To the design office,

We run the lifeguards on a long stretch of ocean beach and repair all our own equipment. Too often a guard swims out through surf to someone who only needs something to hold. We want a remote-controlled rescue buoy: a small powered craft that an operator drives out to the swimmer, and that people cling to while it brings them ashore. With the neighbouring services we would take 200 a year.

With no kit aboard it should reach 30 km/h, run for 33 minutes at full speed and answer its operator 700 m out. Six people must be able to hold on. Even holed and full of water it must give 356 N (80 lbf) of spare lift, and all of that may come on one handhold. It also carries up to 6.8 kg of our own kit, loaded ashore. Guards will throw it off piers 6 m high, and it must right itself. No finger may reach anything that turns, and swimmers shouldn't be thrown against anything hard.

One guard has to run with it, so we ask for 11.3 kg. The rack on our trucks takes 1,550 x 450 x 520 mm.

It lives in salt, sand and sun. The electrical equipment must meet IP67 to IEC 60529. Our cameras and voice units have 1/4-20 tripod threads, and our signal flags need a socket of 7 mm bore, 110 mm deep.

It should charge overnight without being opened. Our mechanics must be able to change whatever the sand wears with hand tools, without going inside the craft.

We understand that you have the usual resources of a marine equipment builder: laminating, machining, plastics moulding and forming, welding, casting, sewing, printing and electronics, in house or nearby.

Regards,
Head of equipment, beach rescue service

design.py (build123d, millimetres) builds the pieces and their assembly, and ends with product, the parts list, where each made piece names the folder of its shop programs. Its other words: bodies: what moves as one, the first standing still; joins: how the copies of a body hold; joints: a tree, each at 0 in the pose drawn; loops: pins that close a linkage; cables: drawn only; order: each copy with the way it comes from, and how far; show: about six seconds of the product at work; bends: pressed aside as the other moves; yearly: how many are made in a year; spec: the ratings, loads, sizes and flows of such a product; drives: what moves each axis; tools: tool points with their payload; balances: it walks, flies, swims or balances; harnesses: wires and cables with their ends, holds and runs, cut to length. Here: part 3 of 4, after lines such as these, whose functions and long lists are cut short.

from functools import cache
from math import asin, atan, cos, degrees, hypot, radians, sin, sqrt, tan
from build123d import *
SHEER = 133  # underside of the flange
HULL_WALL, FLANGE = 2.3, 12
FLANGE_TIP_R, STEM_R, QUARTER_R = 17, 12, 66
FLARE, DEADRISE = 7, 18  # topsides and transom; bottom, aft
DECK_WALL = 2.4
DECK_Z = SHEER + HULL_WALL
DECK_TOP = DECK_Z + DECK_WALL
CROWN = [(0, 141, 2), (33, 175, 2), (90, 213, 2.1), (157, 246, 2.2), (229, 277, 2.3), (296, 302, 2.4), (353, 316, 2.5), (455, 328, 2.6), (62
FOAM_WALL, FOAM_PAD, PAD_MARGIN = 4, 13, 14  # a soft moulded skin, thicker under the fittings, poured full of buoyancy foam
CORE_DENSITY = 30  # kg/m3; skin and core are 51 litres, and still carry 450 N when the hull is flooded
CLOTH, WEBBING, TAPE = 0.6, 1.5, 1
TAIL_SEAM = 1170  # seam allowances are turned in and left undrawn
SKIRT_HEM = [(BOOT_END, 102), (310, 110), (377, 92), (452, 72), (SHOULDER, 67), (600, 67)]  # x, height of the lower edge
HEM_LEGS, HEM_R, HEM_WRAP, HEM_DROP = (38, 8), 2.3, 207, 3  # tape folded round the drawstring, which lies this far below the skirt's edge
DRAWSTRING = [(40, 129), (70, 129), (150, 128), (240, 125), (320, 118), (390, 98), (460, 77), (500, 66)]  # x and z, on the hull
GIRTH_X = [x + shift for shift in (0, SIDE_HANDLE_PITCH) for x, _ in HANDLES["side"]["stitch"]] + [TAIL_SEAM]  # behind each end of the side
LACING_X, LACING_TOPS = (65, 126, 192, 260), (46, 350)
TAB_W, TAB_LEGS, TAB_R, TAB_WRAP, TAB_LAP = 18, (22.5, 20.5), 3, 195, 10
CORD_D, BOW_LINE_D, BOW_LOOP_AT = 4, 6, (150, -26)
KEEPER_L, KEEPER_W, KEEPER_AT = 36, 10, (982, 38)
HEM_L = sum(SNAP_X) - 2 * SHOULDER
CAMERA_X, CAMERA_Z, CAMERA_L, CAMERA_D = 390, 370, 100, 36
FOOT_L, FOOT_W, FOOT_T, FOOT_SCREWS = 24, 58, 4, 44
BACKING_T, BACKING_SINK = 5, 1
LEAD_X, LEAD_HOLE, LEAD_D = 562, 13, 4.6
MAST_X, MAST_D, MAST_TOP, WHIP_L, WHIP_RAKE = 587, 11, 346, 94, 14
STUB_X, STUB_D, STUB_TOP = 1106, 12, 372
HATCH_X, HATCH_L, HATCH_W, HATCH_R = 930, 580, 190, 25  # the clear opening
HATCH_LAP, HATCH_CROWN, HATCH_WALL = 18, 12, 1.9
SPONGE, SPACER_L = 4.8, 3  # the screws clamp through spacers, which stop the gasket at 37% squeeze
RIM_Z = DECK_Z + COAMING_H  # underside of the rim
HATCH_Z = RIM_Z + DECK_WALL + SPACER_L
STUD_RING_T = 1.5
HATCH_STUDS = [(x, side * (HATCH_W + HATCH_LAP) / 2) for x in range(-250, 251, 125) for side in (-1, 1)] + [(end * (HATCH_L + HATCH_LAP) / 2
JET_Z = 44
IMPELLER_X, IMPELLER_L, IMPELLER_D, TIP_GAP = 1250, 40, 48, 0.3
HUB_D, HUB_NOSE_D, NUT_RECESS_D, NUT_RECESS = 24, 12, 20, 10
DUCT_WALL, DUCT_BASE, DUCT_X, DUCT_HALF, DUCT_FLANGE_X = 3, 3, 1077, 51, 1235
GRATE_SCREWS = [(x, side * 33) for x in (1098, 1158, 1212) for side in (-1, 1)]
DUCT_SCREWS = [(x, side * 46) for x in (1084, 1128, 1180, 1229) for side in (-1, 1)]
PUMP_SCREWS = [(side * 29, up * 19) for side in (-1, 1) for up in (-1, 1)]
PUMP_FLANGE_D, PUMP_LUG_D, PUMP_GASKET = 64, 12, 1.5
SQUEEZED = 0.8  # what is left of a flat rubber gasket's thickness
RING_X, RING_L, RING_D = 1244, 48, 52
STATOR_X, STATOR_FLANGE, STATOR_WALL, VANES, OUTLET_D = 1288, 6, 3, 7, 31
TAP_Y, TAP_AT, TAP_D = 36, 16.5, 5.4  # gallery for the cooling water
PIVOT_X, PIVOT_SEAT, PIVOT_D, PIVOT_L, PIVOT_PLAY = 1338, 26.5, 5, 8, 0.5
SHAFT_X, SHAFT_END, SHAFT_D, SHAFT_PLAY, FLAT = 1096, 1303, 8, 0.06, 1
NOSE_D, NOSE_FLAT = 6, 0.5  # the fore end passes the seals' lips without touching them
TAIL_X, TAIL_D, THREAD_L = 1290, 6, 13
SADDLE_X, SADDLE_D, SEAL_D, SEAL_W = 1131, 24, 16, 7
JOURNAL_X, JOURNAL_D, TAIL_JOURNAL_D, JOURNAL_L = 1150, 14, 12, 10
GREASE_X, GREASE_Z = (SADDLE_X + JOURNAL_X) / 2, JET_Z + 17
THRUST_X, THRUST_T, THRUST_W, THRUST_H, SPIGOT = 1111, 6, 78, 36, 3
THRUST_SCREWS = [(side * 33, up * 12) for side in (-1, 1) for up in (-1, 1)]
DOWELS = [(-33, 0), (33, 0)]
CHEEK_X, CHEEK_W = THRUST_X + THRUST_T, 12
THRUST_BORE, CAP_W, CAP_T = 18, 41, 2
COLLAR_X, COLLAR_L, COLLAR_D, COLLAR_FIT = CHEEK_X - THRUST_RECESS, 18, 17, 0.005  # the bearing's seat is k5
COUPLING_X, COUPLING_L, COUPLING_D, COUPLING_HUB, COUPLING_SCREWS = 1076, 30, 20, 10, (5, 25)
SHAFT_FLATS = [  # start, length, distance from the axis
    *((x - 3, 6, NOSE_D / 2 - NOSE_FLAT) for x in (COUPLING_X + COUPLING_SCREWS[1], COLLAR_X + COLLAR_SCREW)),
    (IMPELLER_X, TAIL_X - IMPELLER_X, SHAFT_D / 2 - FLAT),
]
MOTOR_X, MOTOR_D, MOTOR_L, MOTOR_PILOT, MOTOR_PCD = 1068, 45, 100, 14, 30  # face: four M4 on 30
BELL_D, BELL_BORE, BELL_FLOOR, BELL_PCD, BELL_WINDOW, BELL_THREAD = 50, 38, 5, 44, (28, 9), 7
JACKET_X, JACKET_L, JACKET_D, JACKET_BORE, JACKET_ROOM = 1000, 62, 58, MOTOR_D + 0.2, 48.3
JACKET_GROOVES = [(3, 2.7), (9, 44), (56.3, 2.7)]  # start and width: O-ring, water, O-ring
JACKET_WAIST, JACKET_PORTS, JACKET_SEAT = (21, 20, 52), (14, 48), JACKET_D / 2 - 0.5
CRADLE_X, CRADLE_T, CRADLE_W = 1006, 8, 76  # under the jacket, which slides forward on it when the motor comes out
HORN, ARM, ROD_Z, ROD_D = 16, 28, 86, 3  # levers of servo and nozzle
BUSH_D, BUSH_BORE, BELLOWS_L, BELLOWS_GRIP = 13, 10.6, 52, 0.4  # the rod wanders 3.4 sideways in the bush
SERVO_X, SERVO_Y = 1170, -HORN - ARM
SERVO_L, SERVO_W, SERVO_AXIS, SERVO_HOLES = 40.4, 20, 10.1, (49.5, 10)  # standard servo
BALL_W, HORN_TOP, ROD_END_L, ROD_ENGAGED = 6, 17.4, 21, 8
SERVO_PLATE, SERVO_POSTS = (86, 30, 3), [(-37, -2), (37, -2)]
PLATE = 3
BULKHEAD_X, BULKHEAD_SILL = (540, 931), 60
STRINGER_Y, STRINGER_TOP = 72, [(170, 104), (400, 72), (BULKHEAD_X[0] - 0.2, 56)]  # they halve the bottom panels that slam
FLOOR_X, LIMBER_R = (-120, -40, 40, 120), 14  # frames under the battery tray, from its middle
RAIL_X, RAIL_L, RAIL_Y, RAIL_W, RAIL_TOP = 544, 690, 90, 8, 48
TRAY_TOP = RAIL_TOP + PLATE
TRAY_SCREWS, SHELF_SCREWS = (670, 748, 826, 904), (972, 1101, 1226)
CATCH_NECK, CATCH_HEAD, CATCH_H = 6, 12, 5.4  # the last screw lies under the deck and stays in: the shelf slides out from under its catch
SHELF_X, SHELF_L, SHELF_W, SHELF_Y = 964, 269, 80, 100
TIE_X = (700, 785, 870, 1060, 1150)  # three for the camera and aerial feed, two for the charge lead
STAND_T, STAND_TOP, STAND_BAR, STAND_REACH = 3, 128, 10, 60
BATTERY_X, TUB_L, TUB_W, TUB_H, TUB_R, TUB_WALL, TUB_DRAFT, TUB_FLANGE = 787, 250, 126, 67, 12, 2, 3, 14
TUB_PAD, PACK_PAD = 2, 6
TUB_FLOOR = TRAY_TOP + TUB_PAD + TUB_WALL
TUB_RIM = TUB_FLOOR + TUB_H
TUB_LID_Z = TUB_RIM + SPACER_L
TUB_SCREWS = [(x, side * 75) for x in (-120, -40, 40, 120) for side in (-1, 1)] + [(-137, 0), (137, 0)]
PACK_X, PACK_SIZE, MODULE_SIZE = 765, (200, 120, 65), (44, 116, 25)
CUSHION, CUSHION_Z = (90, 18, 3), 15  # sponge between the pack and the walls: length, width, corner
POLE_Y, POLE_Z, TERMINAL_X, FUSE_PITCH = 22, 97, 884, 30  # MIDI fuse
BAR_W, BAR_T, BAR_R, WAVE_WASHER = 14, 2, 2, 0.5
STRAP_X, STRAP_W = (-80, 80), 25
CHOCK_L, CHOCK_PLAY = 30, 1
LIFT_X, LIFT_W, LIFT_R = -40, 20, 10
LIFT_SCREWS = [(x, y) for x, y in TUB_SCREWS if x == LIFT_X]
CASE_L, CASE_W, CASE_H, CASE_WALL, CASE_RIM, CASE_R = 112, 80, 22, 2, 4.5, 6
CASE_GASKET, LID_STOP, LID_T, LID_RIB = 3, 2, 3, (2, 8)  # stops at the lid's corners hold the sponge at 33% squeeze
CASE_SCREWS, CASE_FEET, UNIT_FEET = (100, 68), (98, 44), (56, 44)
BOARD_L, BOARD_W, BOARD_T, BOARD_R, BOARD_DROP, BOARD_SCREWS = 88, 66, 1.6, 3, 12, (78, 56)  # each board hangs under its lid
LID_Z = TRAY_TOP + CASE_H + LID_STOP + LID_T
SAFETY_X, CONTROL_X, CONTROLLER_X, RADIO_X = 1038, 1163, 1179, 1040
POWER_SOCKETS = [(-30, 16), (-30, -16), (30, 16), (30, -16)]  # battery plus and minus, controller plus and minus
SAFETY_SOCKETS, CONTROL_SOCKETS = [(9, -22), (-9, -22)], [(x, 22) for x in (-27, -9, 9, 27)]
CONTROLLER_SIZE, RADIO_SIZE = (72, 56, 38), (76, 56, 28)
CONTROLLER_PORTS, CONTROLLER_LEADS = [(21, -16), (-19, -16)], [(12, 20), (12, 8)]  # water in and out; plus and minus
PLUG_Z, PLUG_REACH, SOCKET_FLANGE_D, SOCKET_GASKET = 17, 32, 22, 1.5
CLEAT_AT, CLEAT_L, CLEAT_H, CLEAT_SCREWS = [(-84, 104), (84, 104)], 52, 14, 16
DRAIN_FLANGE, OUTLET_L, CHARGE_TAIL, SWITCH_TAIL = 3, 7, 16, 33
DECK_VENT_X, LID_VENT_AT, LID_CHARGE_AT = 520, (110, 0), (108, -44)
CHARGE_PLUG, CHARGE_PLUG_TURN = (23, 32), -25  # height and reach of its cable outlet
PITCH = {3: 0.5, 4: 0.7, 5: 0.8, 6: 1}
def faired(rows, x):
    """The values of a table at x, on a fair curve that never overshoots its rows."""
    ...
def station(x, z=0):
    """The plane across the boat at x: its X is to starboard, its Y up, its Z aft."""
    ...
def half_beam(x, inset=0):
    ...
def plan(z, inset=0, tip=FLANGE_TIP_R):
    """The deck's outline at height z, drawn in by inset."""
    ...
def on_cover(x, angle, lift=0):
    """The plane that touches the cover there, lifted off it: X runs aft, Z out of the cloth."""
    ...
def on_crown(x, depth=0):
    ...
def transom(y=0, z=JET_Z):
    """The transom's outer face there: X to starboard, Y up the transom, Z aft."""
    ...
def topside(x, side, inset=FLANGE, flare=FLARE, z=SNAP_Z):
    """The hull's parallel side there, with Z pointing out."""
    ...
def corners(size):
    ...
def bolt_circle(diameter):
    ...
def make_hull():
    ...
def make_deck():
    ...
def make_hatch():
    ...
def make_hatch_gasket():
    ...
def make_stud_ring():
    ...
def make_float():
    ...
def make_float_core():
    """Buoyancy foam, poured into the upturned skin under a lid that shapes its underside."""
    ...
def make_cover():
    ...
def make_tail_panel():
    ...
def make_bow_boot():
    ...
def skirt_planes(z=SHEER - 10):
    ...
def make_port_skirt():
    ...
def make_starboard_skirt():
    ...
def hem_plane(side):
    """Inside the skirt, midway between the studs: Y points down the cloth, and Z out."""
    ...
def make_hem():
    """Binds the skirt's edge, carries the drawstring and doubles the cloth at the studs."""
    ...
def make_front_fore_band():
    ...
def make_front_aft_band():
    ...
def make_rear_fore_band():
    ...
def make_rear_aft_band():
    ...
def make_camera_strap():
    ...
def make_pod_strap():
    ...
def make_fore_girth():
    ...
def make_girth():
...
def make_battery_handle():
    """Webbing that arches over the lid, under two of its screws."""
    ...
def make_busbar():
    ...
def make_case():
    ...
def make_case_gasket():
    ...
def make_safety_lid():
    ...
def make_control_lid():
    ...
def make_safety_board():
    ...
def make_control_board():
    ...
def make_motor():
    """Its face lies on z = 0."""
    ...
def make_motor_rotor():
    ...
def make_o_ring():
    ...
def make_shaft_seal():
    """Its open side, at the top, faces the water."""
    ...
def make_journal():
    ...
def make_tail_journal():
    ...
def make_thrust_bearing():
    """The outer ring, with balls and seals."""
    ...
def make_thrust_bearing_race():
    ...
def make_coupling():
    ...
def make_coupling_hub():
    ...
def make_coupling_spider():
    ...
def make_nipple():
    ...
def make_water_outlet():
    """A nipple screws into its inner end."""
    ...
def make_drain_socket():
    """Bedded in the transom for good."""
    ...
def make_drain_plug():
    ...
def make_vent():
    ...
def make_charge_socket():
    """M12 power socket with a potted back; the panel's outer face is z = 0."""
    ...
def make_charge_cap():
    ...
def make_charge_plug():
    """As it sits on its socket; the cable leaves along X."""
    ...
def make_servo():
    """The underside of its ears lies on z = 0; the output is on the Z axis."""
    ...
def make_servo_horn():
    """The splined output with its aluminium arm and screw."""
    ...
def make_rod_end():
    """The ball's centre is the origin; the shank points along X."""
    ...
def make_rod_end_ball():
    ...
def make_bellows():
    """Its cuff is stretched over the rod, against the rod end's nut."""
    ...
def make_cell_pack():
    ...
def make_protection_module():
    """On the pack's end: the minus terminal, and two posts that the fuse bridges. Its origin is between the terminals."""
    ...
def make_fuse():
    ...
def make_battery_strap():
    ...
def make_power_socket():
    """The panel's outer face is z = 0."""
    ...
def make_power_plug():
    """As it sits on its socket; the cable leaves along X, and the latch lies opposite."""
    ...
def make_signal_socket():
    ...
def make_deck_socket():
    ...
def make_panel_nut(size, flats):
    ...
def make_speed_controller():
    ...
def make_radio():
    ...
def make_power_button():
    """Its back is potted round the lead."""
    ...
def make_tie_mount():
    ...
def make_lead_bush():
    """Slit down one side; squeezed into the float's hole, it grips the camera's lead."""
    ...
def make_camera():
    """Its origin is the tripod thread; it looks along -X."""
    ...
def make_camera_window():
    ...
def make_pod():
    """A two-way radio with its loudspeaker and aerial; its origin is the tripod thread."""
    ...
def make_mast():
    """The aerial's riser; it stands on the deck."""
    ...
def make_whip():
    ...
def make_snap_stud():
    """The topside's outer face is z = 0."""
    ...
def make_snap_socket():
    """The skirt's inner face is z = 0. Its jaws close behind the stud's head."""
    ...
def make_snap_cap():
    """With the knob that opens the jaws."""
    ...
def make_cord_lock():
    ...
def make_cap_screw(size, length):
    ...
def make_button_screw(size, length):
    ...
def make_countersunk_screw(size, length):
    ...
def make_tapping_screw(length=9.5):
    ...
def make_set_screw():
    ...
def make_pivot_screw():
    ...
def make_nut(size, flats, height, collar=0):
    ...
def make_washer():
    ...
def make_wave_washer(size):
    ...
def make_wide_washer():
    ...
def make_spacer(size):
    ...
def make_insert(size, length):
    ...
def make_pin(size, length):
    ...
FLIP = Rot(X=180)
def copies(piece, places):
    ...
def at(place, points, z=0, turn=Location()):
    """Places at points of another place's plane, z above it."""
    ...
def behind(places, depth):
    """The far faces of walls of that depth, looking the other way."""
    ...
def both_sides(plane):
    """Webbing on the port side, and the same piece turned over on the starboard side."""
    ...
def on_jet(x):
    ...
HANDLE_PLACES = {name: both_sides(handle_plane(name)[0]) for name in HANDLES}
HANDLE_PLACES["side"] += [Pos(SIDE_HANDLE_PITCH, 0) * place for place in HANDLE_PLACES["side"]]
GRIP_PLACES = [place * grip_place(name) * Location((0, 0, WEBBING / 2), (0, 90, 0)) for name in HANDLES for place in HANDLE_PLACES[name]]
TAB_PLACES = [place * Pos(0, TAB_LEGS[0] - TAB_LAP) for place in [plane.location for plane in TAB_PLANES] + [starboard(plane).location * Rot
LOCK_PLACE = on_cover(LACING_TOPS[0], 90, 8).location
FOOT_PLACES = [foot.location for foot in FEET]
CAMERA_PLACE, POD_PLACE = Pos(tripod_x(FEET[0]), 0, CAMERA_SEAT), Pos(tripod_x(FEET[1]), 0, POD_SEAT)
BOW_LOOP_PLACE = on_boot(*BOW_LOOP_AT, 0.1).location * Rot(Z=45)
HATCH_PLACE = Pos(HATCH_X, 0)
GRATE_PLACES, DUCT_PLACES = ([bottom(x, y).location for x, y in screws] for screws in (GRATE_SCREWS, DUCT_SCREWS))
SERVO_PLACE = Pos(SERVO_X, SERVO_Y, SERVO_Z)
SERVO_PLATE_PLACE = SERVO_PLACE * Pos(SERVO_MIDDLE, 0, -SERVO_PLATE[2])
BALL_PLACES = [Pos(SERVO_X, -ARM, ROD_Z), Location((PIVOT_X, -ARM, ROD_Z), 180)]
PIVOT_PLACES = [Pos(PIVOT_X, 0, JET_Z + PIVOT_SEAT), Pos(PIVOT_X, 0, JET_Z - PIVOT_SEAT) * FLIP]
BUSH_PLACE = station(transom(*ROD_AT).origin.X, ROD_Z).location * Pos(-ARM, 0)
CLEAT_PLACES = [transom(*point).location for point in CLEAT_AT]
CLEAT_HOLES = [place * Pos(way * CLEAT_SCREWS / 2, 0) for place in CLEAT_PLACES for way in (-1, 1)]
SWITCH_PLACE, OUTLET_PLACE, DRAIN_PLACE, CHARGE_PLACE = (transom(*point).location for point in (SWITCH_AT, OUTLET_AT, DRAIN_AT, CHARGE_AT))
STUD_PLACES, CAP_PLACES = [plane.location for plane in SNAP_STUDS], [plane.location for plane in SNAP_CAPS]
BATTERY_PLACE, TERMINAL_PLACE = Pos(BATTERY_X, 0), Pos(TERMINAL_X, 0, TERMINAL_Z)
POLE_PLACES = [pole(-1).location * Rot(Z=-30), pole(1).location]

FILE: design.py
SAFETY_PLACE, CONTROL_PLACE = Pos(SAFETY_X, SHELF_Y), Pos(CONTROL_X, -SHELF_Y)
CONTROLLER_PLACE, RADIO_PLACE = Pos(CONTROLLER_X, SHELF_Y, TRAY_TOP), Pos(RADIO_X, -SHELF_Y, TRAY_TOP)
POWER_PLACES = POLE_PLACES + [SAFETY_PLACE * Location((x, y, LID_Z), 180 * (x < 0)) for x, y in POWER_SOCKETS]
TERMINAL_SEATS = at(TERMINAL_PLACE, [(0, POLE_Y)], BAR_T) + at(TERMINAL_PLACE, [(0, -POLE_Y), (0, -POLE_Y - FUSE_PITCH)], BAR_T + 1)
STUD_SEATS = behind(POLE_PLACES, BOARD_DROP + BAR_T) + behind(POWER_PLACES[2:], BOARD_DROP + BOARD_T)
SIGNAL_PLACES = at(SAFETY_PLACE, SAFETY_SOCKETS, LID_Z) + at(CONTROL_PLACE, CONTROL_SOCKETS, LID_Z)
TAP_PLACE = on_jet(DUCT_FLANGE_X) * Pos(TAP_Y, 0) * FLIP
NIPPLE_PLACES = [*at(CONTROLLER_PLACE, CONTROLLER_PORTS, CONTROLLER_SIZE[2]), *(Pos(JACKET_X + x, 0, JET_Z + JACKET_SEAT) for x in JACKET_PORTS)]
BRASS_NIPPLE_PLACES = [TAP_PLACE, *behind([OUTLET_PLACE], OUTLET_L)]
LID_PLACE = BATTERY_PLACE * Pos(Z=TUB_LID_Z + PLATE)
VENT_PLACES, CHARGE_PLACES = [Pos(DECK_VENT_X, 0, DECK_TOP), LID_PLACE * Pos(*LID_VENT_AT)], [CHARGE_PLACE, LID_PLACE * Pos(*LID_CHARGE_AT)]
CHARGE_PLUG_PLACE = CHARGE_PLACES[1] * Rot(Z=CHARGE_PLUG_TURN)
# Round the battery's floor, with Y pointing out: one at each end and two a side
TUB_SIDES = [BATTERY_PLACE * Location((end * TUB_L / 2, 0, 0), -90 * end) for end in (-1, 1)] + [Location((PACK_X + x, side * TUB_W / 2, 0), 90 - 90 * side) for x in (-46, 46) for side in (-1, 1)]
CUSHION_GAP = (TUB_W - PACK_SIZE[1]) / 2
TIE_PLACES = behind([topside(x, -1).location for x in TIE_X], HULL_WALL)


def on_cases(points, z, turn=Location()):
    return at(SAFETY_PLACE, points, z, turn) + at(CONTROL_PLACE, points, z, turn)


if __name__ == "__main__":
    m3_insert, m4_insert, tapping_screw = make_insert(3, 6), make_insert(4, 8), make_tapping_screw()
    m3x8, m3x10, m4_locknut = make_button_screw(3, 8), make_button_screw(3, 10), make_nut(4, 7, 3.2, 1.8)
    assembly = Compound(children=[
        Location() * make_hull(),  # Hull-1
        Location() * make_deck(),  # Deck-1
        station(BULKHEAD_X[0]).location * make_fore_bulkhead(),  # Fore bulkhead-1
        station(BULKHEAD_X[1]).location * make_aft_bulkhead(),  # Aft bulkhead-1
        Pos(RAIL_X, -RAIL_Y, RAIL_TOP) * make_port_rail(),  # Port rail-1
        Pos(RAIL_X, RAIL_Y, RAIL_TOP) * make_starboard_rail(),  # Starboard rail-1
        *copies(make_floor_frame(), [station(BATTERY_X + x - PLATE / 2).location for x in FLOOR_X]),  # Floor frame
        *copies(make_stringer(), [Plane.XZ.offset(side * STRINGER_Y - PLATE / 2).location for side in (1, -1)]),  # Stringer
        station(CRADLE_X).location * make_motor_cradle(),  # Motor cradle-1
        *copies(make_tie_mount(), TIE_PLACES),  # Tie mount
        Pos(HATCH_X, 0, RIM_Z - STUD_RING_T) * make_stud_ring(),  # Stud ring-1
        *copies(make_pin(4, 16), at(HATCH_PLACE, HATCH_STUDS, RIM_Z - STUD_RING_T)),  # Hatch stud
        Pos(HATCH_X, 0, (RIM_Z + DECK_WALL + HATCH_Z - SPONGE) / 2) * make_hatch_gasket(),  # Hatch gasket-1
        *copies(make_spacer(4), at(HATCH_PLACE, HATCH_STUDS, RIM_Z + DECK_WALL)),  # Hatch spacer
        Pos(HATCH_X, 0, HATCH_Z) * make_hatch(),  # Hatch-1
        *copies(make_washer(), at(HATCH_PLACE, HATCH_STUDS, HATCH_Z + HATCH_WALL)),  # Hatch washer
        *copies(m4_locknut, at(HATCH_PLACE, HATCH_STUDS, HATCH_Z + HATCH_WALL + 0.8)),  # Hatch nut
        *copies(make_vent(), VENT_PLACES),  # Vent
        *copies(make_panel_nut(12, 17), behind(VENT_PLACES[:1], DECK_WALL) + behind(VENT_PLACES[1:], PLATE)),  # Vent nut

        Location() * make_intake_duct(),  # Intake duct-1
        *copies(m3_insert, [place * Pos(Z=-HULL_WALL) for place in DUCT_PLACES + GRATE_PLACES]),  # Base insert
        *copies(m3_insert, at(SERVO_PLATE_PLACE, SERVO_POSTS)),  # Post insert
        *copies(m4_insert, at(on_jet(CHEEK_X), THRUST_SCREWS, 0, FLIP)),  # Cheek insert
        *copies(m4_insert, at(on_jet(DUCT_FLANGE_X + 12), PUMP_SCREWS)),  # Flange insert
        Pos(GREASE_X, 0, GREASE_Z) * m3_insert,  # Grease insert-1
        TAP_PLACE * make_insert(5, 6),  # Nipple insert-1
        *copies(make_pin(3, 12), at(on_jet(CHEEK_X - 5), DOWELS)),  # Dowel
        *copies(make_countersunk_screw(3, 8), DUCT_PLACES),  # Duct screw
        Location() * make_grate(),  # Grate-1
        *copies(make_countersunk_screw(3, 8), GRATE_PLACES),  # Grate screw
        on_jet(JOURNAL_X) * make_journal(),  # Journal-1
        *copies(make_shaft_seal(), [on_jet(JOURNAL_X - SEAL_W), on_jet(SADDLE_X + 0.5)]),  # Shaft seal
        Pos(GREASE_X, 0, GREASE_Z) * make_button_screw(3, 6),  # Grease screw-1
        on_jet(SHAFT_X) * make_shaft(),  # Shaft-1
        on_jet(COLLAR_X) * make_thrust_collar(),  # Thrust collar-1
        on_jet(COLLAR_X) * make_thrust_bearing(),  # Thrust bearing-1
        on_jet(COLLAR_X) * make_thrust_bearing_race(),  # Thrust bearing race-1
        on_jet(THRUST_X) * make_thrust_plate(),  # Thrust plate-1
        on_jet(THRUST_X - STAND_T) * make_cable_stand(),  # Cable stand-1
        *copies(make_cap_screw(4, 14), at(on_jet(THRUST_X), THRUST_SCREWS[::2], 0, FLIP) + at(on_jet(THRUST_X), THRUST_SCREWS[1::2], -STAND_T, FLIP)),  # Thrust plate screw
        on_jet(MOTOR_X) * make_motor_mount(),  # Motor mount-1
        on_jet(CHEEK_X) * make_bearing_cap(),  # Bearing cap-1
        *copies(make_cap_screw(3, 14), at(on_jet(CHEEK_X), bolt_circle(BELL_PCD), CAP_T)),  # Mount screw
        on_jet(COUPLING_X) * Rot(Z=45) * make_coupling(),  # Coupling-1
        on_jet(COUPLING_X) * Rot(Z=45) * make_coupling_spider(),  # Coupling spider-1
        on_jet(COUPLING_X + COUPLING_L) * Rot(Y=180) * Rot(Z=45) * make_coupling_hub(),  # Coupling hub-1
        *copies(make_set_screw(), [Pos(COUPLING_X + COUPLING_SCREWS[0], 0, JET_Z + SHAFT_D / 2 - FLAT + 6)] + [Pos(x + length / 2, 0, JET_Z + height + 6) for x, length, height in SHAFT_FLATS[:2]]),  # Set screw
        on_jet(MOTOR_X) * make_motor(),  # Motor-1
        on_jet(MOTOR_X) * make_motor_rotor(),  # Motor rotor-1
        *copies(make_cap_screw(4, 12), at(on_jet(MOTOR_X), bolt_circle(MOTOR_PCD), BELL_FLOOR)),  # Motor screw
        on_jet(JACKET_X) * make_cooling_jacket(),  # Cooling jacket-1
        *copies(make_o_ring(), [on_jet(JACKET_X + z + width / 2) for z, width in JACKET_GROOVES[::2]]),  # O-ring
        *copies(make_nipple(), NIPPLE_PLACES),  # Nipple
        *copies(make_nipple(), BRASS_NIPPLE_PLACES),  # Brass nipple
        transom().offset(PUMP_GASKET * (SQUEEZED - 1) / 2).location * make_pump_gasket(),  # Pump gasket-1
        Location() * make_pump_housing(),  # Pump housing-1
        on_jet(RING_X) * make_wear_ring(),  # Wear ring-1
        on_jet(IMPELLER_X) * make_impeller(),  # Impeller-1
        on_jet(IMPELLER_X + IMPELLER_L - NUT_RECESS) * make_nut(8, 13, 6.8, 2.4),  # Impeller nut-1
        on_jet(STATOR_X) * make_stator(),  # Stator-1
        on_jet(RING_X + RING_L) * make_tail_journal(),  # Tail journal-1
        *copies(make_cap_screw(4, 55), at(on_jet(STATOR_X), PUMP_SCREWS, STATOR_FLANGE)),  # Pump screw

        on_jet(PIVOT_X) * make_nozzle(),  # Nozzle-1
        *copies(m4_insert, PIVOT_PLACES),  # Pivot insert
        *copies(make_pivot_screw(), PIVOT_PLACES),  # Pivot screw
        BALL_PLACES[1] * Pos(Z=-BALL_W / 2) * m3_insert,  # Arm insert-1
        SERVO_PLATE_PLACE * make_servo_plate(),  # Servo plate-1
        *copies(m3x8, at(SERVO_PLATE_PLACE, SERVO_POSTS, SERVO_PLATE[2])),  # Servo plate screw
        SERVO_PLACE * make_servo(),  # Servo-1
        SERVO_PLACE * make_servo_horn(),  # Servo horn-1
        *copies(make_button_screw(3, 6), at(SERVO_PLATE_PLACE, corners(SERVO_HOLES), SERVO_PLATE[2] + 2.5)),  # Servo screw
        station(SERVO_X + ROD_END_L - ROD_ENGAGED, ROD_Z).location * Pos(-ARM, 0) * make_push_rod(),  # Push rod-1
        *copies(make_rod_end(), BALL_PLACES),  # Rod end
        *copies(make_nut(3, 5.5, 2.4), [place * Location((ROD_END_L, 0, 0), (0, 90, 0)) for place in BALL_PLACES]),  # Rod nut
        *copies(make_rod_end_ball(), BALL_PLACES),  # Rod end ball
        *copies(make_button_screw(3, 10), [place * Pos(Z=BALL_W / 2) for place in BALL_PLACES]),  # Link screw
        BUSH_PLACE * make_rod_bush(),  # Rod bush-1
        BUSH_PLACE * Pos(Z=4) * make_bellows(),  # Bellows-1

        Pos(BATTERY_X, 0, RAIL_TOP) * make_battery_tray(),  # Battery tray-1
        *copies(make_tray_pad(), at(BATTERY_PLACE, [(0, -51), (0, 51)], TRAY_TOP)),  # Tray pad
        *copies(make_chock(), [place * Pos(0, TUB_WALL + CHOCK_PLAY, TRAY_TOP) for place in TUB_SIDES]),  # Chock
        *copies(tapping_screw, [Pos(x, side * RAIL_Y, TRAY_TOP) for x in TRAY_SCREWS + SHELF_SCREWS[:-1] for side in (-1, 1)]),  # Rail screw

        *copies(make_shelf_catch(), [Pos(SHELF_SCREWS[-1], side * RAIL_Y, RAIL_TOP) for side in (-1, 1)]),  # Shelf catch
        *copies(make_tapping_screw(13), [Pos(SHELF_SCREWS[-1], side * RAIL_Y, RAIL_TOP + CATCH_H) for side in (-1, 1)]),  # Catch screw
        Pos(BATTERY_X, 0, TUB_RIM) * make_battery_case(),  # Battery case-1
        Pos(PACK_X, 0, TUB_FLOOR) * make_cell_pack(),  # Cell pack-1
        TERMINAL_PLACE * make_protection_module(),  # Protection module-1
        *copies(make_busbar(), at(TERMINAL_PLACE, [(0, -POLE_Y), (0, POLE_Y)])),  # Busbar
        TERMINAL_PLACE * Pos(0, -POLE_Y - FUSE_PITCH / 2, BAR_T) * make_fuse(),  # Fuse-1
        *copies(make_wave_washer(5), TERMINAL_SEATS),  # Terminal washer
        *copies(make_button_screw(5, 10), [place * Pos(Z=WAVE_WASHER) for place in TERMINAL_SEATS]),  # Terminal screw
        Pos(PACK_X, 0, (TUB_FLOOR + PACK_SIZE[2] + TUB_LID_Z - PACK_PAD) / 2) * make_pack_pad(),  # Pack pad-1
        *copies(make_pack_cushion(), [place * Location((0, (PACK_PAD - CUSHION_GAP) / 2 + 0.4, TUB_FLOOR + CUSHION_Z), (90, 0, 0)) for place in TUB_SIDES]),  # Pack cushion
        Pos(BATTERY_X, 0, (TUB_RIM + TUB_LID_Z - SPONGE) / 2) * make_battery_gasket(),  # Battery gasket-1
        *copies(make_spacer(3), at(BATTERY_PLACE, TUB_SCREWS, TUB_RIM)),  # Battery spacer
        Pos(BATTERY_X, 0, TUB_LID_Z) * make_battery_lid(),  # Battery lid-1
        LID_PLACE * Pos(LIFT_X, 0) * make_battery_handle(),  # Battery handle-1
        *copies(make_wide_washer(), at(LID_PLACE, LIFT_SCREWS, WEBBING)),  # Handle washer
        *copies(make_button_screw(3, 16), [LID_PLACE * Pos(*point, (WEBBING + 0.8) * (point in LIFT_SCREWS)) for point in TUB_SCREWS]),  # Battery lid screw
        *copies(make_nut(3, 5.5, 2.4, 1.6), at(BATTERY_PLACE, TUB_SCREWS, TUB_RIM - TUB_WALL, FLIP)),  # Battery lid nut
        *copies(make_battery_strap(), [Pos(BATTERY_X + x, 0, RAIL_TOP) for x in STRAP_X]),  # Battery strap
        *copies(make_socket_gasket(), [place * Pos(Z=SOCKET_GASKET * (SQUEEZED - 1) / 2) for place in POWER_PLACES]),  # Socket gasket
        *copies(make_power_socket(), POWER_PLACES),  # Power socket
        *copies(make_panel_nut(16, 19), behind(POLE_PLACES, TUB_WALL) + behind(POWER_PLACES[2:], LID_T)),  # Power socket nut
        *copies(make_wave_washer(6), STUD_SEATS),  # Stud washer
        *copies(make_nut(6, 10, 5.2), [place * Pos(Z=WAVE_WASHER) for place in STUD_SEATS]),  # Stud nut
        *copies(make_power_plug(), POWER_PLACES),  # Power plug

        Pos(Z=RAIL_TOP) * make_port_shelf(),  # Port shelf-1
        Pos(Z=RAIL_TOP) * make_starboard_shelf(),  # Starboard shelf-1
        *copies(make_case(), on_cases([(0, 0)], TRAY_TOP)),  # Case
        *copies(m3_insert, on_cases(corners(CASE_SCREWS), TRAY_TOP + CASE_H)),  # Case insert
        *copies(make_case_gasket(), on_cases([(0, 0)], (TRAY_TOP + CASE_H + LID_Z - LID_T - CASE_GASKET) / 2)),  # Case gasket
        SAFETY_PLACE * Pos(Z=LID_Z) * make_safety_lid(),  # Safety lid-1
        CONTROL_PLACE * Pos(Z=LID_Z) * make_control_lid(),  # Control lid-1
        *copies(m3x10, on_cases(corners(CASE_SCREWS), LID_Z)),  # Lid screw
        SAFETY_PLACE * Pos(Z=LID_Z - BOARD_DROP - BOARD_T) * make_safety_board(),  # Safety board-1
        CONTROL_PLACE * Pos(Z=LID_Z - BOARD_DROP - BOARD_T) * make_control_board(),  # Control board-1
        *copies(tapping_screw, at(CONTROL_PLACE, corners(BOARD_SCREWS), LID_Z - BOARD_DROP - BOARD_T, FLIP)),  # Board screw
        *copies(make_signal_socket(), SIGNAL_PLACES),  # Signal socket
        *copies(make_panel_nut(8, 10), behind(SIGNAL_PLACES, LID_T)),  # Signal socket nut
        *copies(tapping_screw, on_cases(corners(CASE_FEET), RAIL_TOP, FLIP)),  # Case screw
        CONTROLLER_PLACE * make_speed_controller(),  # Speed controller-1
        RADIO_PLACE * make_radio(),  # Radio-1
        *copies(m3x8, at(CONTROLLER_PLACE, corners(UNIT_FEET), -PLATE, FLIP) + at(RADIO_PLACE, corners(UNIT_FEET), -PLATE, FLIP)),  # Unit screw

        SWITCH_PLACE * make_power_button(),  # Power switch-1
        *copies(make_panel_nut(16, 18), behind([SWITCH_PLACE], HULL_WALL)),  # Switch nut
        OUTLET_PLACE * FLIP * make_water_outlet(),  # Water outlet-1
        *copies(make_panel_nut(8, 11), behind([OUTLET_PLACE], HULL_WALL)),  # Outlet nut
        DRAIN_PLACE * make_drain_socket(),  # Drain socket-1
        DRAIN_PLACE * Pos(Z=DRAIN_FLANGE) * make_drain_plug(),  # Drain plug-1
        *copies(make_panel_nut(14, 18), behind([DRAIN_PLACE], HULL_WALL)),  # Drain nut
        *copies(make_charge_socket(), CHARGE_PLACES),  # Charge socket
        *copies(make_panel_nut(16, 19), behind(CHARGE_PLACES[:1], HULL_WALL) + behind(CHARGE_PLACES[1:], PLATE)),  # Charge socket nut
        CHARGE_PLACE * make_charge_cap(),  # Charge cap-1
        CHARGE_PLUG_PLACE * make_charge_plug(),  # Charge plug-1
        *copies(make_cleat(), CLEAT_PLACES),  # Cleat
        *copies(make_button_screw(4, 25), [place * Pos(Z=CLEAT_H) for place in CLEAT_HOLES]),  # Cleat screw
        *copies(make_snap_stud(), STUD_PLACES),  # Snap stud
        *copies(make_stud_pad(), behind(STUD_PLACES, HULL_WALL)),  # Stud pad
        *copies(make_washer(), behind(CLEAT_HOLES, HULL_WALL) + behind(STUD_PLACES, HULL_WALL + PLATE)),  # Hull washer
        *copies(m4_locknut, behind(CLEAT_HOLES, HULL_WALL + 0.8) + behind(STUD_PLACES, HULL_WALL + PLATE + 0.8)),  # Hull nut

        Location() * make_float(),  # Float-1
        Location() * make_float_core(),  # Float core-1
        on_crown(STUB_X, FOAM_PAD) * make_flag_socket(),  # Flag socket-1
        Location() * make_cover(),  # Cover-1
        Location() * make_tail_panel(),  # Tail panel-1
        Location() * make_port_skirt(),  # Port skirt-1
        Location() * make_starboard_skirt(),  # Starboard skirt-1
        *copies(make_hem(), [hem_plane(side).location for side in (-1, 1)]),  # Hem
        Location() * make_fore_girth(),  # Fore girth-1
        *copies(make_girth(), [Pos(x - TAIL_SEAM, 0) for x in GIRTH_X[1:]]),  # Girth
        *copies(make_snap_socket(), CAP_PLACES),  # Snap socket
        *copies(make_snap_cap(), CAP_PLACES),  # Snap cap
        Location() * make_bow_boot(),  # Bow boot-1
        *copies(make_lacing_tab(), TAB_PLACES),  # Lacing tab
        LOCK_PLACE * make_cord_lock(),  # Cord lock-1
        BOW_LOOP_PLACE * make_lacing_tab(),  # Bow loop-1
        Location() * make_front_fore_band(),  # Front fore band-1
        Location() * make_front_aft_band(),  # Front aft band-1
        Location() * make_rear_fore_band(),  # Rear fore band-1
        Location() * make_rear_aft_band(),  # Rear aft band-1
        Location() * make_camera_strap(),  # Camera strap-1
        Location() * make_pod_strap(),  # Pod strap-1
        *copies(make_strap_keeper(), both_sides(on_cover(*KEEPER_AT, WEBBING))),  # Strap keeper
        *copies(make_front_handle(), HANDLE_PLACES["front"]),  # Front handle
        *copies(make_side_handle(), HANDLE_PLACES["side"]),  # Side handle
        *copies(make_rear_handle(), HANDLE_PLACES["rear"]),  # Rear handle
        *copies(make_grip(), GRIP_PLACES),  # Grip

        *copies(make_backing_plate(), [place * Pos(Z=-CLOTH - BACKING_SINK - BACKING_T) for place in FOOT_PLACES]),  # Backing plate
        Location() * make_camera_post(),  # Camera post-1
        Location() * make_pod_base(),  # Pod base-1
        *copies(make_button_screw(4, 12), [place * Pos(0, side * FOOT_SCREWS / 2, WEBBING + FOOT_T) for place in FOOT_PLACES for side in (-1, 1)]),  # Base screw
        *copies(make_cap_screw(6.35, 9.5), behind([CAMERA_PLACE, POD_PLACE], 3)),  # Tripod screw
        CAMERA_PLACE * make_camera(),  # Camera-1
        station(CAMERA_X - CAMERA_L / 2 + 4, CAMERA_Z).location * make_camera_window(),  # Camera window-1
        POD_PLACE * make_pod(),  # Pod-1
        Pos(MAST_X, 0, DECK_TOP) * make_mast(),  # Mast-1
        Pos(MAST_X, 0, MAST_TOP) * make_whip(),  # Whip-1
        on_crown(LEAD_X) * make_lead_bush(),  # Lead bush-1
        Pos(LEAD_X, 0, DECK_TOP) * make_deck_socket(),  # Deck socket-1
        *copies(make_panel_nut(10, 13), [Pos(x, 0, DECK_Z) * FLIP for x in (MAST_X, LEAD_X)]),  # Deck nut
    ])


# ---------------------------------------------------------------- Product
UP, DOWN, FORE, AFT, PORT, STARBOARD = [0, 0, 1], [0, 0, -1], [-1, 0, 0], [1, 0, 0], [0, -1, 0], [0, 1, 0]


def xyz(place, x=0, y=0, z=0):
    return [round(v, 2) for v in (place * Pos(x, y, z)).position]


def way(place, x=0, y=0, z=1):
    return [round(v, 5) for v in (place * Pos(x, y, z)).position - place.position]


def named(piece, last, first=1, step=1):
    return [f"{piece}-{k}" for k in range(first, last + 1, step)]


def put(what, direction=UP, travel=30):
    return {"put": [what] if isinstance(what, str) else what, "from": direction, "travel": travel}


def led(what, *moves):
    return {"put": [what] if isinstance(what, str) else what, "path": [list(move) for move in moves]}


def group(name, first, *steps):
    return {"group": name, "steps": [{"put": [first] if isinstance(first, str) else first}, *steps]}


def made(material, finish, *names, **more):
    return {name: {"folder": name.lower().replace(" ", "_"), "material": material, "finish": finish, **more} for name in names}


def standard(size, *names, material="stainless steel 316"):
    return {name: {"bought": size, **({} if size.startswith(("INSERT", "ORING")) else {"material": material, "finish": "stainless steel"})} for name in names}


def unit(name, material, finish, grams, *threads, **more):
    return {"bought": name, "material": material, "finish": finish, "grams": grams, "threads": list(threads), **more}


def thread(male, size, pitch, start, end, where=(0, 0)):
    return {"male": male, "d": size, "pitch": pitch, "from": [*where, start], "to": [*where, end]}


def hub_thread(bore):
    ends = [[round(d / sqrt(8), 2)] * 2 + [COUPLING_SCREWS[0]] for d in (COUPLING_D, bore)]
    return {"male": False, "d": 4, "pitch": PITCH[4], "from": ends[0], "to": ends[1]}


def panel_nut(size, pitch, grams, material="nickel brass", finish="nickel"):
    return unit(f"panel nut M{size}x{pitch}", material, finish, grams, thread(False, size, pitch, 0, 3))


def cord(diameter, finish, points):
    points = [Vector(point) for point in points]
    ways = [(points[min(k + 1, len(points) - 1)] - points[max(k - 1, 0)]).normalized() for k in range(len(points))]
    return {"d": diameter, "finish": finish, "through": [["hull", [round(v, 1) for v in p], [round(v, 2) for v in d]] for p, d in zip(points, ways)]}


def lacing(side):
    """One half of the cord: from the lock, through the tabs of the two sides in turn, to the top of the nose."""
    tabs = [(x, (k + side) % 2) for k, x in enumerate(LACING_X)]
    low = lambda x: degrees(atan(22 / (faired(CROWN, x)[0] - SHEER)))
    points, x0, a0 = [xyz(LOCK_PLACE, y=16 * side - 8)], LACING_TOPS[0], 90
    for k, (x, far) in enumerate([*tabs, (LACING_TOPS[1], None)]):
        x1, a1 = (x, 90) if far is None else (x - TAB_W * 0.8, 180 - low(x) if far else low(x))
        points += [on_cover(x0 + (x1 - x0) * t / 6, a0 + (a1 - a0) * t / 6, CORD_D / 2 + 0.5).origin for t in range(2 if k == 0 else 0, 7)]
        if far is not None:
            points += [xyz(TAB_PLACES[k + far * len(LACING_X)], end * TAB_W / 2, 0, WEBBING + TAB_R) for end in (-1, 1)]
            x0, a0 = x + TAB_W * 0.8, a1
    return points


def drawstring():
    """One cord from cleat to cleat: through both hems, and inside skirts and boot round the stem, under the hull's flange."""
    z = SKIRT_HEM[-1][1] - HEM_DROP
    inset = lambda height: FLANGE + (SHEER - height) * tan(radians(FLARE)) - CORD_D / 2 - 0.5
    stem = Vector(plan(0, inset(DRAWSTRING[0][1]), STEM_R + CORD_D / 2).bounding_box().min.X, 0, DRAWSTRING[0][1])
    points = [Vector(x, -half_beam(x, inset(height)), height) for x, height in DRAWSTRING]
    points += [hem_plane(-1).from_local_coords((along * HEM_L / 2, 0, TAPE + HEM_R)) for along in (1, 0.95, 0, -0.95, -1)]
    points += [plane.offset(HEM_R).origin for plane in skirt_planes(z + CORD_D)[8::3]]
    points += [Vector(xyz(CLEAT_PLACES[0], x, y, 5.5)) for x, y in ((-16, -8), (-10, 7), (10, 7), (15, 0), (10, -7), (-8, -7))]
    return cord(CORD_D, "#ff4a1c fabric", [*points[::-1], stem, *((p.X, -p.Y, p.Z) for p in points)])


MOTOR = "sealed brushless inrunner motor 45 x 100, 850 rpm/V, 22.2 V 2 kW, 60 A without end when water-cooled"
SERVO = "waterproof digital servo, standard size, metal gears, 6 V 3.2 A, 2.8 N m"
PACK = "lithium polymer battery 6S 22.2 V 26 Ah with protection and balancing module, fused one-way charge input and thermistor"
COUPLING = "flexible jaw coupling 20 x 30, bores 8 and 6, 3 N m, 30,000 rpm, 0.2 mm offset"
DRAIN = "transom drain: flanged socket M14x1, plug M10x1 with O-ring"
ROD_END = "stainless rod end M3, female"
SNAP = "self-locking marine canvas fastener 15 mm, 1 kN, head with pull knob"
CAMERA = "bullet video camera IP68, 12 V 2 W, with lead"

PIECES = {
    **made("ASA", "#ee6418 plastic", "Hull", "Deck", "Hatch"),
    **made("ABS", "light grey plastic", "Fore bulkhead", "Aft bulkhead", "Port rail", "Starboard rail", "Floor frame", "Stringer", "Stud pad", "Motor cradle", "Battery tray", "Chock", "Port shelf", "Starboard shelf"),
    **made("ABS V0", "dark grey plastic", "Battery case", "Battery lid"),
    **made("PA12", "black plastic", "Intake duct", "Pump housing", "Stator", "Nozzle", "Rod bush", "Cleat", "Camera post", "Pod base", "Flag socket", "Shelf catch"),
    **made("PA12", "grey plastic", "Case", "Safety lid", "Control lid"),
    **made("stainless steel 316", "stainless steel", "Grate", "Thrust collar", "Wear ring", "Impeller", "Push rod"),
    **made("stainless steel 316", "stainless steel", "Shaft", threads=[thread(True, SHAFT_D, 1.25, TAIL_X - SHAFT_X, TAIL_X - SHAFT_X - THREAD_L)]),
    **made("aluminium 6061-T6", "anodised aluminium", "Thrust plate", "Motor mount", "Cooling jacket"),
    **made("aluminium 5052-H32", "anodised aluminium", "Stud ring", "Servo plate", "Cable stand", "Backing plate", "Bearing cap"),
    **made("copper", "tin", "Busbar"),
    **made("rubber EPDM", "black rubber", "Pump gasket", "Socket gasket", "Tray pad", "Grip"),
    **made("foam", "black foam", "Hatch gasket", "Battery gasket", "Case gasket", "Pack pad", "Pack cushion"),
    **made("foam", "#ff5a28 foam", "Float"),
    **made("fabric", "#ff4a1c fabric", "Cover", "Tail panel", "Port skirt", "Starboard skirt", "Bow boot", "Hem", "Fore girth", "Girth"),
    **made("fabric", "#fbb92e fabric", "Front fore band", "Front aft band", "Rear fore band", "Rear aft band", "Front handle", "Side handle", "Rear handle", "Lacing tab"),
    **made("fabric", "#ff4a1c fabric", "Bow loop", folder="lacing_tab"),
    **made("fabric", "black fabric", "Camera strap", "Pod strap", "Strap keeper", "Battery handle"),
    **made("FR4", "green", "Safety board", "Control board"),
    **standard("INSERT M3x6", "Base insert", "Post insert", "Arm insert", "Case insert", "Grease insert"),
    **standard("INSERT M5x6", "Nipple insert"),
    **standard("INSERT M4x8", "Cheek insert", "Flange insert", "Pivot insert"),
    **standard("STUD M4x16", "Hatch stud"),
    **standard("ISO7089 M4", "Hatch washer", "Hull washer"),
    **standard("DIN137 M5", "Terminal washer"),
    **standard("DIN137 M6", "Stud washer"),
    **standard("ISO10511 M3", "Battery lid nut"),
    **standard("ISO10511 M4", "Hatch nut", "Hull nut"),
    **standard("ISO4032 M3", "Rod nut"),
    **standard("ISO4032 M6", "Stud nut"),
    **standard("ISO7040 M8", "Impeller nut"),
    **standard("ISO2338 3x12", "Dowel"),
    **standard("ISO4026 M4x6", "Set screw"),
    **standard("ISO10642 M3x8", "Duct screw", "Grate screw"),
    **standard("ISO4762 M3x14", "Mount screw"),
    **standard("ISO4762 M4x12", "Motor screw"),
    **standard("ISO4762 M4x14", "Thrust plate screw"),
    **standard("ISO4762 M4x55", "Pump screw"),
    **standard("ISO7380 M3x6", "Grease screw", "Servo screw"),
    **standard("ISO7380 M3x8", "Servo plate screw", "Unit screw"),
    **standard("ISO7380 M3x10", "Link screw", "Lid screw"),
    **standard("ISO7380 M3x16", "Battery lid screw"),
    **standard("ISO7380 M4x12", "Base screw"),
    **standard("ISO7380 M4x25", "Cleat screw"),
    **standard("ISO7380 M5x10", "Terminal screw"),
    **standard("BEARING 608", "Thrust bearing", "Thrust bearing race", material="stainless steel 420"),
    **standard("TAPPING 2.9x13", "Catch screw"),
    **standard("TAPPING 2.9x9.5", "Rail screw", "Board screw", "Case screw"),
    **standard("ORING 45x2", "O-ring"),
    "Motor": unit(MOTOR, "aluminium", "black paint", 505, *(thread(False, 4, 0.7, 0, -9, point) for point in bolt_circle(MOTOR_PCD))),
    "Motor rotor": unit(MOTOR, "stainless steel 420", "stainless steel", 190),
    "Servo": unit(SERVO, "aluminium", "black paint", 64),
    "Servo horn": unit(SERVO, "aluminium", "#b02030 paint", 5, thread(False, 3, 0.5, HORN_TOP, HORN_TOP - 4, (0, HORN))),
    "Journal": unit("ceramic journal bearing 8 x 14 x 10", "ceramic", "white", 6),
    "Tail journal": unit("ceramic journal bearing 6 x 12 x 10", "ceramic", "white", 5),
    "Shaft seal": unit("high-speed lip seal 8 x 16 x 7, FKM", "rubber FKM", "black rubber", 2),
    "Coupling": unit(COUPLING, "aluminium", "anodised aluminium", 8, hub_thread(SHAFT_D)),
    "Coupling hub": unit(COUPLING, "aluminium", "anodised aluminium", 9, hub_thread(NOSE_D)),
    "Coupling spider": unit(COUPLING, "TPU", "red plastic", 2),
    "Float core": unit(f"two-part polyurethane pouring resin, which rises to rigid closed-cell buoyancy foam of {CORE_DENSITY} kg/m3", "polyurethane resin", "#e8dca0 plastic", round(CORE_DENSITY * make_float_core().volume / 1e6, -1)),
    "Nipple": unit("anodised hose nipple M5 with clamp nut, for 7 x 4 hose", "aluminium", "anodised aluminium", 2, thread(True, 5, 0.8, 0, -4.5)),  # the same metal as jacket and controller
    "Brass nipple": unit("brass hose nipple M5 with clamp nut, for 7 x 4 hose", "brass", "nickel", 6, thread(True, 5, 0.8, 0, -4.5)),
    "Water outlet": unit("through-hull water outlet M8x1, tapped M5", "brass", "nickel", 4.5, thread(True, 8, 1, 0, OUTLET_L), thread(False, 5, 0.8, OUTLET_L, 1)),
    "Drain socket": unit(DRAIN, "brass", "nickel", 10, thread(True, 14, 1, 0, -7), thread(False, 10, 1, DRAIN_FLANGE, -7)),
    "Drain plug": unit(DRAIN, "PA6", "black plastic", 2, thread(True, 10, 1, 0, -9)),
    "Vent": unit("membrane breather and pressure relief vent M12x1 with O-ring, IP68", "PA6", "black plastic", 2, thread(True, 12, 1, 0, -8)),
    "Charge socket": unit("M12 power panel socket IP68, 4 poles, 16 A, with O-ring and potted lead", "brass in PA6", "black plastic", 12, thread(True, 16, 1, 0, -8), thread(True, 12, 1, 3, 12)),
    "Charge cap": unit("M12 sealing cap IP68", "PA6", "black plastic", 2, thread(False, 12, 1, 3, 13)),
    "Charge plug": unit("M12 power angled plug IP68, 4 poles, 16 A, with coupling nut", "brass in PA6", "black plastic", 16, thread(False, 12, 1, 3, 13)),
    "Pivot screw": unit("stainless shoulder screw 5 x 8, M4", "stainless steel 316", "stainless steel", 3.7, thread(True, 4, 0.7, 0, -8)),
    "Rod end": unit(ROD_END, "stainless steel 316", "stainless steel", 4.5, {"male": False, "d": 3, "pitch": 0.5, "from": [ROD_END_L, 0, 0], "to": [ROD_END_L - 10, 0, 0]}),
    "Rod end ball": unit(ROD_END, "stainless steel 420", "chrome", 1.5),
    "Bellows": unit(f"push rod bellows {BELLOWS_L} mm for a 3 mm rod", "rubber EPDM", "black rubber", 3),
    "Cell pack": unit(PACK, "lithium polymer cells", "#2858b0 plastic", 2950),
    "Protection module": unit(PACK, "PBT-GF30", "black plastic", 130, *(thread(False, 5, 0.8, 0, -10, (0, y)) for y in (POLE_Y, -POLE_Y, -POLE_Y - FUSE_PITCH))),
    "Fuse": unit("MIDI fuse 32 V 100 A", "copper", "blue plastic", 5),
    "Battery strap": unit("webbing strap 25 mm with cam buckle", "fabric", "black fabric", 20),
    "Power socket": unit("single-pole panel socket IP67 120 A, keyed, M6 stud", "brass in PA6", "black plastic", 14, thread(True, 16, 1, 0, -8), thread(True, 6, 1, -BOARD_DROP, -21)),
    "Power plug": unit("single-pole angled plug IP67 120 A, keyed, 16 mm2", "brass in PA6", "#e87818 plastic", 20),
    "Signal socket": unit("M8 panel socket IP67, 4 poles, solder pins", "nickel brass", "nickel", 5, thread(True, 8, 0.5, 0, -7)),
    "Deck socket": unit("M8 feed-through IP68, 4 poles", "nickel brass", "nickel", 9, thread(True, 10, 0.75, 0, -8)),
    "Power socket nut": panel_nut(16, 1, 0.4, "PA6", "black plastic"),
    "Signal socket nut": panel_nut(8, 0.5, 0.9),
    "Switch nut": panel_nut(16, 1, 2),
    "Outlet nut": panel_nut(8, 1, 1.4),
    "Drain nut": panel_nut(14, 1, 3),
    "Vent nut": panel_nut(12, 1, 0.5, "PA6", "black plastic"),
    "Charge socket nut": panel_nut(16, 1, 0.4, "PA6", "black plastic"),
    "Deck nut": panel_nut(10, 0.75, 1.7),
    "Speed controller": unit("water-cooled brushless speed controller IP67, 22.2 V 200 A, with programmable current limit", "aluminium", "#303438 paint", 240, *(thread(False, 3, 0.5, 0, 7, point) for point in corners(UNIT_FEET)),
                             *(thread(False, 5, 0.8, CONTROLLER_SIZE[2], CONTROLLER_SIZE[2] - 7, point) for point in CONTROLLER_PORTS)),
    "Radio": unit("control and video radio modem IP67, 12 V 6 W", "aluminium", "anodised aluminium", 130, *(thread(False, 3, 0.5, 0, 7, point) for point in corners(UNIT_FEET))),
    "Power switch": unit("latching push switch 16 mm IP68 front and back, 36 V 3 A, with potted lead", "stainless steel 316", "stainless steel", 16, thread(True, 16, 1, 0, -15)),
    "Hatch spacer": unit("round spacer M4 x 3, bore 4.3, outside 8, nylon", "PA6", "white plastic", 0.12),
    "Battery spacer": unit("round spacer M3 x 3, bore 3.2, outside 6, nylon", "PA6", "white plastic", 0.07),
    "Handle washer": unit("large washer ISO7093 M3, 9 x 0.8", "stainless steel 316", "stainless steel", 0.35),
    "Lead bush": unit("slit cable bush 16 x 12 for a 4.6 mm cable", "rubber EPDM", "black rubber", 2.6),
    "Tie mount": unit("adhesive cable tie mount 19 x 19", "PA6", "white plastic", 1),
    "Camera": unit(CAMERA, "aluminium", "#1c1e24 paint", 110, thread(False, 6.35, 1.27, 0, 8)),
    "Camera window": unit(CAMERA, "glass", "clear", 1),
    "Pod": unit("self-contained two-way radio with loudspeaker, IP68", "PC", "#26262e plastic", 120, thread(False, 6.35, 1.27, 0, 8)),
    "Tripod screw": unit("socket screw 1/4-20 x 3/8", "stainless steel 316", "stainless steel", 5, thread(True, 6.35, 1.27, 0, -9.5)),
    "Mast": unit("sealed aerial riser 210 mm, SMA at both ends", "glass fibre", "#ff4a1c plastic", 40, thread(True, 10, 0.75, 0, -8), thread(True, 6, 0.75, MAST_TOP - DECK_TOP - 6, MAST_TOP - DECK_TOP)),
    "Whip": unit("whip aerial 2.4 GHz, SMA", "PC", "dark grey plastic", 8, thread(False, 6, 0.75, -6, 1)),
    "Snap stud": unit("ball stud on an M4 screw, for a self-locking canvas fastener", "stainless steel 316", "stainless steel", 2.8, thread(True, 4, 0.7, 0, -12)),
    "Snap socket": unit(SNAP, "stainless steel 316", "stainless steel", 2.5),
    "Snap cap": unit(SNAP, "stainless steel 316", "#ff6a40 paint", 3),
    "Cord lock": unit("cord lock for 4 mm cord", "acetal (POM)", "black plastic", 3),
}

BAND_COPIES = ["Front fore band-1", "Front aft band-1", "Rear fore band-1", "Rear aft band-1", "Camera strap-1", "Pod strap-1"]
HANDLE_COPIES = named("Front handle", 2) + named("Side handle", 4) + named("Rear handle", 2)
SKIRTS = ["Port skirt-1", "Starboard skirt-1"]
FRAMES = ["Port rail-1", "Starboard rail-1", "Fore bulkhead-1", *named("Floor frame", len(FLOOR_X))]
GIRTHS = ["Fore girth-1", *named("Girth", len(GIRTH_X) - 1)]
CHOCKS, CUSHIONS = (named(piece, len(TUB_SIDES)) for piece in ("Chock", "Pack cushion"))
BASE_INSERTS = len(DUCT_SCREWS + GRATE_SCREWS)

# Screws in metal threads that have neither lock nut nor wave washer go in with thread locker; nipples and the grease screw with thread sealant
# Screws through the hull are bedded in polyurethane sealant instead, as thread locker cracks ASA
JOINS = [
    *([name, "Hull-1", "glue"] for name in ["Deck-1", "Intake duct-1", "Rod bush-1", "Motor cradle-1", "Aft bulkhead-1", *FRAMES, *named("Stringer", 2), *named("Stud pad", 4), *named("Tie mount", len(TIE_X))]),
    *([name, "Hull-1", "glue"] for name in ["Water outlet-1", "Drain socket-1", "Drain nut-1", *named("Cleat", 2), *named("Snap stud", 4)]),  # bedded in polyurethane sealant, and bolted
    *([name, "Deck-1", "glue"] for name in ["Stud ring-1", "Hatch gasket-1"]),
    *([name, "Hatch gasket-1", "press"] for name in named("Hatch spacer", len(HATCH_STUDS))),
    *(["Float core-1", name, "glue"] for name in ("Float-1", "Flag socket-1")),  # the foam bonds as it rises
    ["Thrust bearing race-1", "Thrust collar-1", "press"],
    *([name, "Safety board-1" if k < 2 else "Control board-1", "solder"] for k, name in enumerate(named("Signal socket", 6))),
    *([name, "Stud ring-1", "press"] for name in named("Hatch stud", len(HATCH_STUDS))),  # self-clinching
    *([name, "Intake duct-1", "press"] for name in ["Grease insert-1", "Nipple insert-1", *named("Base insert", BASE_INSERTS), *named("Post insert", 2), *named("Cheek insert", 4), *named("Flange insert", 4)]),
    *([name, "Stator-1", "press"] for name in named("Pivot insert", 2)),
    *([name, "Intake duct-1", "press"] for name in named("Shaft seal", 2)),  # their rubber rims are 0.2 oversize, and drawn as fitted
    *([name, "Intake duct-1", "glue"] for name in ["Journal-1", *named("Dowel", 2)]),
    ["Tail journal-1", "Stator-1", "glue"],
    ["Wear ring-1", "Pump housing-1", "glue"],
    ["Arm insert-1", "Nozzle-1", "press"],
    ["Bellows-1", "Rod bush-1", "glue"],
    ["Lead bush-1", "Float-1", "press"],
    *([name, other, "press"] for name in named("O-ring", 2) for other in ("Motor-1", "Cooling jacket-1")),  # squeezed by 17% in their grooves, they hold the jacket by friction
    *([name, "Battery tray-1", "glue"] for name in named("Tray pad", 2) + CHOCKS),
    ["Pack pad-1", "Battery lid-1", "glue"],
    *([name, "Battery case-1", "glue"] for name in ["Cell pack-1", "Protection module-1", *CUSHIONS]),  # bedded on the floor, so that the busbars carry no shock
    *([name, "Battery lid-1", "tie"] for name in named("Battery strap", 2)),  # buckled round case and tray
    *([name, f"Case-{1 + k // 4}", "press"] for k, name in enumerate(named("Case insert", 8))),
    *([plug, socket, "snap"] for plug, socket in zip(named("Power plug", 6), named("Power socket", 6))),  # slid on by hand until the barb drops into the groove
    *([name, "Cover-1", "sew"] for name in ["Tail panel-1", *SKIRTS, *BAND_COPIES, *GIRTHS, *named("Side handle", 4)]),
    [GIRTHS[-1], "Tail panel-1", "sew"],
    *([hem, skirt, "sew"] for hem, skirt in zip(named("Hem", 2), SKIRTS)),
    *([name, other, "sew"] for name in SKIRTS for other in ("Tail panel-1", "Bow boot-1")),
    *([name, f"{end} {edge} band-1", "sew"] for end in ("Front", "Rear") for edge in ("fore", "aft") for name in named(f"{end} handle", 2)),
    *([name, other, "sew"] for name in named("Strap keeper", 2) for other in BAND_COPIES[2:4]),
    *([name, "Bow boot-1", "sew"] for name in ["Bow loop-1", *named("Lacing tab", 8)]),
    *([grip, loop, "press"] for grip, loop in zip(named("Grip", 8), HANDLE_COPIES)),  # threaded on, and kept in place by the bunched webbing
    *([socket, stud, "snap"] for socket, stud in zip(named("Snap socket", 4), named("Snap stud", 4))),
]


def lid_steps(name, signal, power, screws):
    """Sockets go into a lid, and its board hangs on them."""
    sockets = [f"Signal socket-{k}" for k in signal] + [f"Power socket-{k}" for k in power]
    return group(f"{name.lower()} lid", f"{name} lid-1",
                 *(put(f"Socket gasket-{k}") for k in power), put(sockets), put([socket.replace("socket", "socket nut") for socket in sockets], DOWN),
                 put(f"{name} board-1", DOWN), put(screws + [f"Stud washer-{k}" for k in power], DOWN), *(put(f"Stud nut-{k}", DOWN) for k in power))


def case_steps(name, k):
    return group(f"{name} case", f"Case-{k}", put(named("Case insert", 4 * k, 4 * k - 3)), put(f"Case gasket-{k}"), put(f"@{name} lid"), put(named("Lid screw", 4 * k, 4 * k - 3)))


OUT_AFT, IN_AFT = way(SWITCH_PLACE), way(SWITCH_PLACE, z=-1)
ORDER = [
    {"put": ["Hull-1"]},
    put(FRAMES, UP, 140), put(named("Stringer", 2), UP, 140), put(named("Shelf catch", 2)), put(named("Catch screw", 2)), put(named("Tie mount", len(TIE_X)), way(TIE_PLACES[0])),
    put("Drain socket-1", OUT_AFT), put("Drain nut-1", IN_AFT), put("Drain plug-1", OUT_AFT),
    *(step for k in (0, 2) for step in (
        put(named("Snap stud", k + 2, k + 1), way(STUD_PLACES[k])), put(named("Stud pad", k + 2, k + 1), way(STUD_PLACES[k], z=-1)),
        put(named("Hull washer", k + 6, k + 5), way(STUD_PLACES[k], z=-1)), put(named("Hull nut", k + 6, k + 5), way(STUD_PLACES[k], z=-1)))),

    group("jacket", "Cooling jacket-1", put("O-ring-1", FORE), put("O-ring-2", AFT), put(named("Nipple", 4, 3))),
    group("bearing", "Thrust collar-1", put("Bearing cap-1", FORE), put(["Thrust bearing-1", "Thrust bearing race-1"], FORE)),
    group("motor", ["Motor-1", "Motor rotor-1"],
          put("@jacket", AFT, 100), put("Motor mount-1", AFT), put(named("Motor screw", 4), AFT, 55), put(["Coupling-1", "Coupling spider-1", "Coupling hub-1"], AFT, 40), put("Set screw-1"),
          put("Thrust plate-1", AFT), put("@bearing", AFT), put(named("Mount screw", 4), AFT)),

    group("drive", "Intake duct-1",
          *(put(named("Base insert", BASE_INSERTS, k + 1, 2), way(DUCT_PLACES[k])) for k in (0, 1)),
          put([*named("Post insert", 2), "Grease insert-1"]), put("Nipple insert-1", FORE, 10), put(named("Flange insert", 4), AFT), put(["Journal-1", *named("Cheek insert", 4), *named("Dowel", 2)], FORE, 45),
          put("Shaft seal-1", FORE, 45), put("Shaft seal-2", FORE), put("Grease screw-1"), put("Brass nipple-1", FORE, 10),
          put("Shaft-1", AFT, 170), put("@motor", FORE, 60), put("Cable stand-1"), put(named("Thrust plate screw", 4), FORE), put(named("Set screw", 3, 2)),
          put("Servo plate-1"), put(named("Servo plate screw", 2)), put(["Servo-1", "Servo horn-1"], PORT, 40), put(named("Servo screw", 4))),
    led("@drive", (-56, 0, 0), (0, 0, 140)), led("Motor cradle-1", (-52, 0, 0), (0, 0, 140)), put("Aft bulkhead-1", UP, 140),
    put("Grate-1", DOWN),
    *(put(named("Duct screw", len(DUCT_SCREWS), k + 1, 2) + named("Grate screw", len(GRATE_SCREWS), k + 1, 2), way(DUCT_PLACES[k])) for k in (0, 1)),

    group("stator", "Stator-1", put("Tail journal-1", FORE), put("Pivot insert-1"), put("Pivot insert-2", DOWN), put("Wear ring-1", FORE), put("Pump housing-1", FORE, 50)),
    group("nozzle", "Nozzle-1", put("Arm insert-1")),
    put("Pump gasket-1", AFT, 60), put("Impeller-1", AFT, 60), put("Impeller nut-1", AFT),
    put("@stator", AFT, 70), put(named("Pump screw", 4), AFT, 60),
    put("Rod bush-1", AFT), put("Push rod-1", AFT, 100), put("Bellows-1", AFT, 70), put("Rod nut-1", FORE, 13), put("Rod nut-2", AFT, 13),
    put(["Rod end-1", "Rod end ball-1"], FORE, 10), put(["Rod end-2", "Rod end ball-2"], AFT, 20),
    put("@nozzle", AFT), put("Pivot screw-1"), put("Pivot screw-2", DOWN, 12), put(named("Link screw", 2)),

    lid_steps("Safety", (1, 2), range(3, 7), []), case_steps("safety", 1),
    lid_steps("Control", range(3, 7), (), named("Board screw", 4)), case_steps("control", 2),
    group("starboard shelf", "Starboard shelf-1", put("@safety case"), put("Speed controller-1"), put(named("Nipple", 2)), put(named("Case screw", 4) + named("Unit screw", 4), DOWN)),
    group("port shelf", "Port shelf-1", put("@control case"), put("Radio-1"), put(named("Case screw", 8, 5) + named("Unit screw", 8, 5), DOWN)),
    group("tray", "Battery tray-1", put(named("Tray pad", 2) + CHOCKS)),
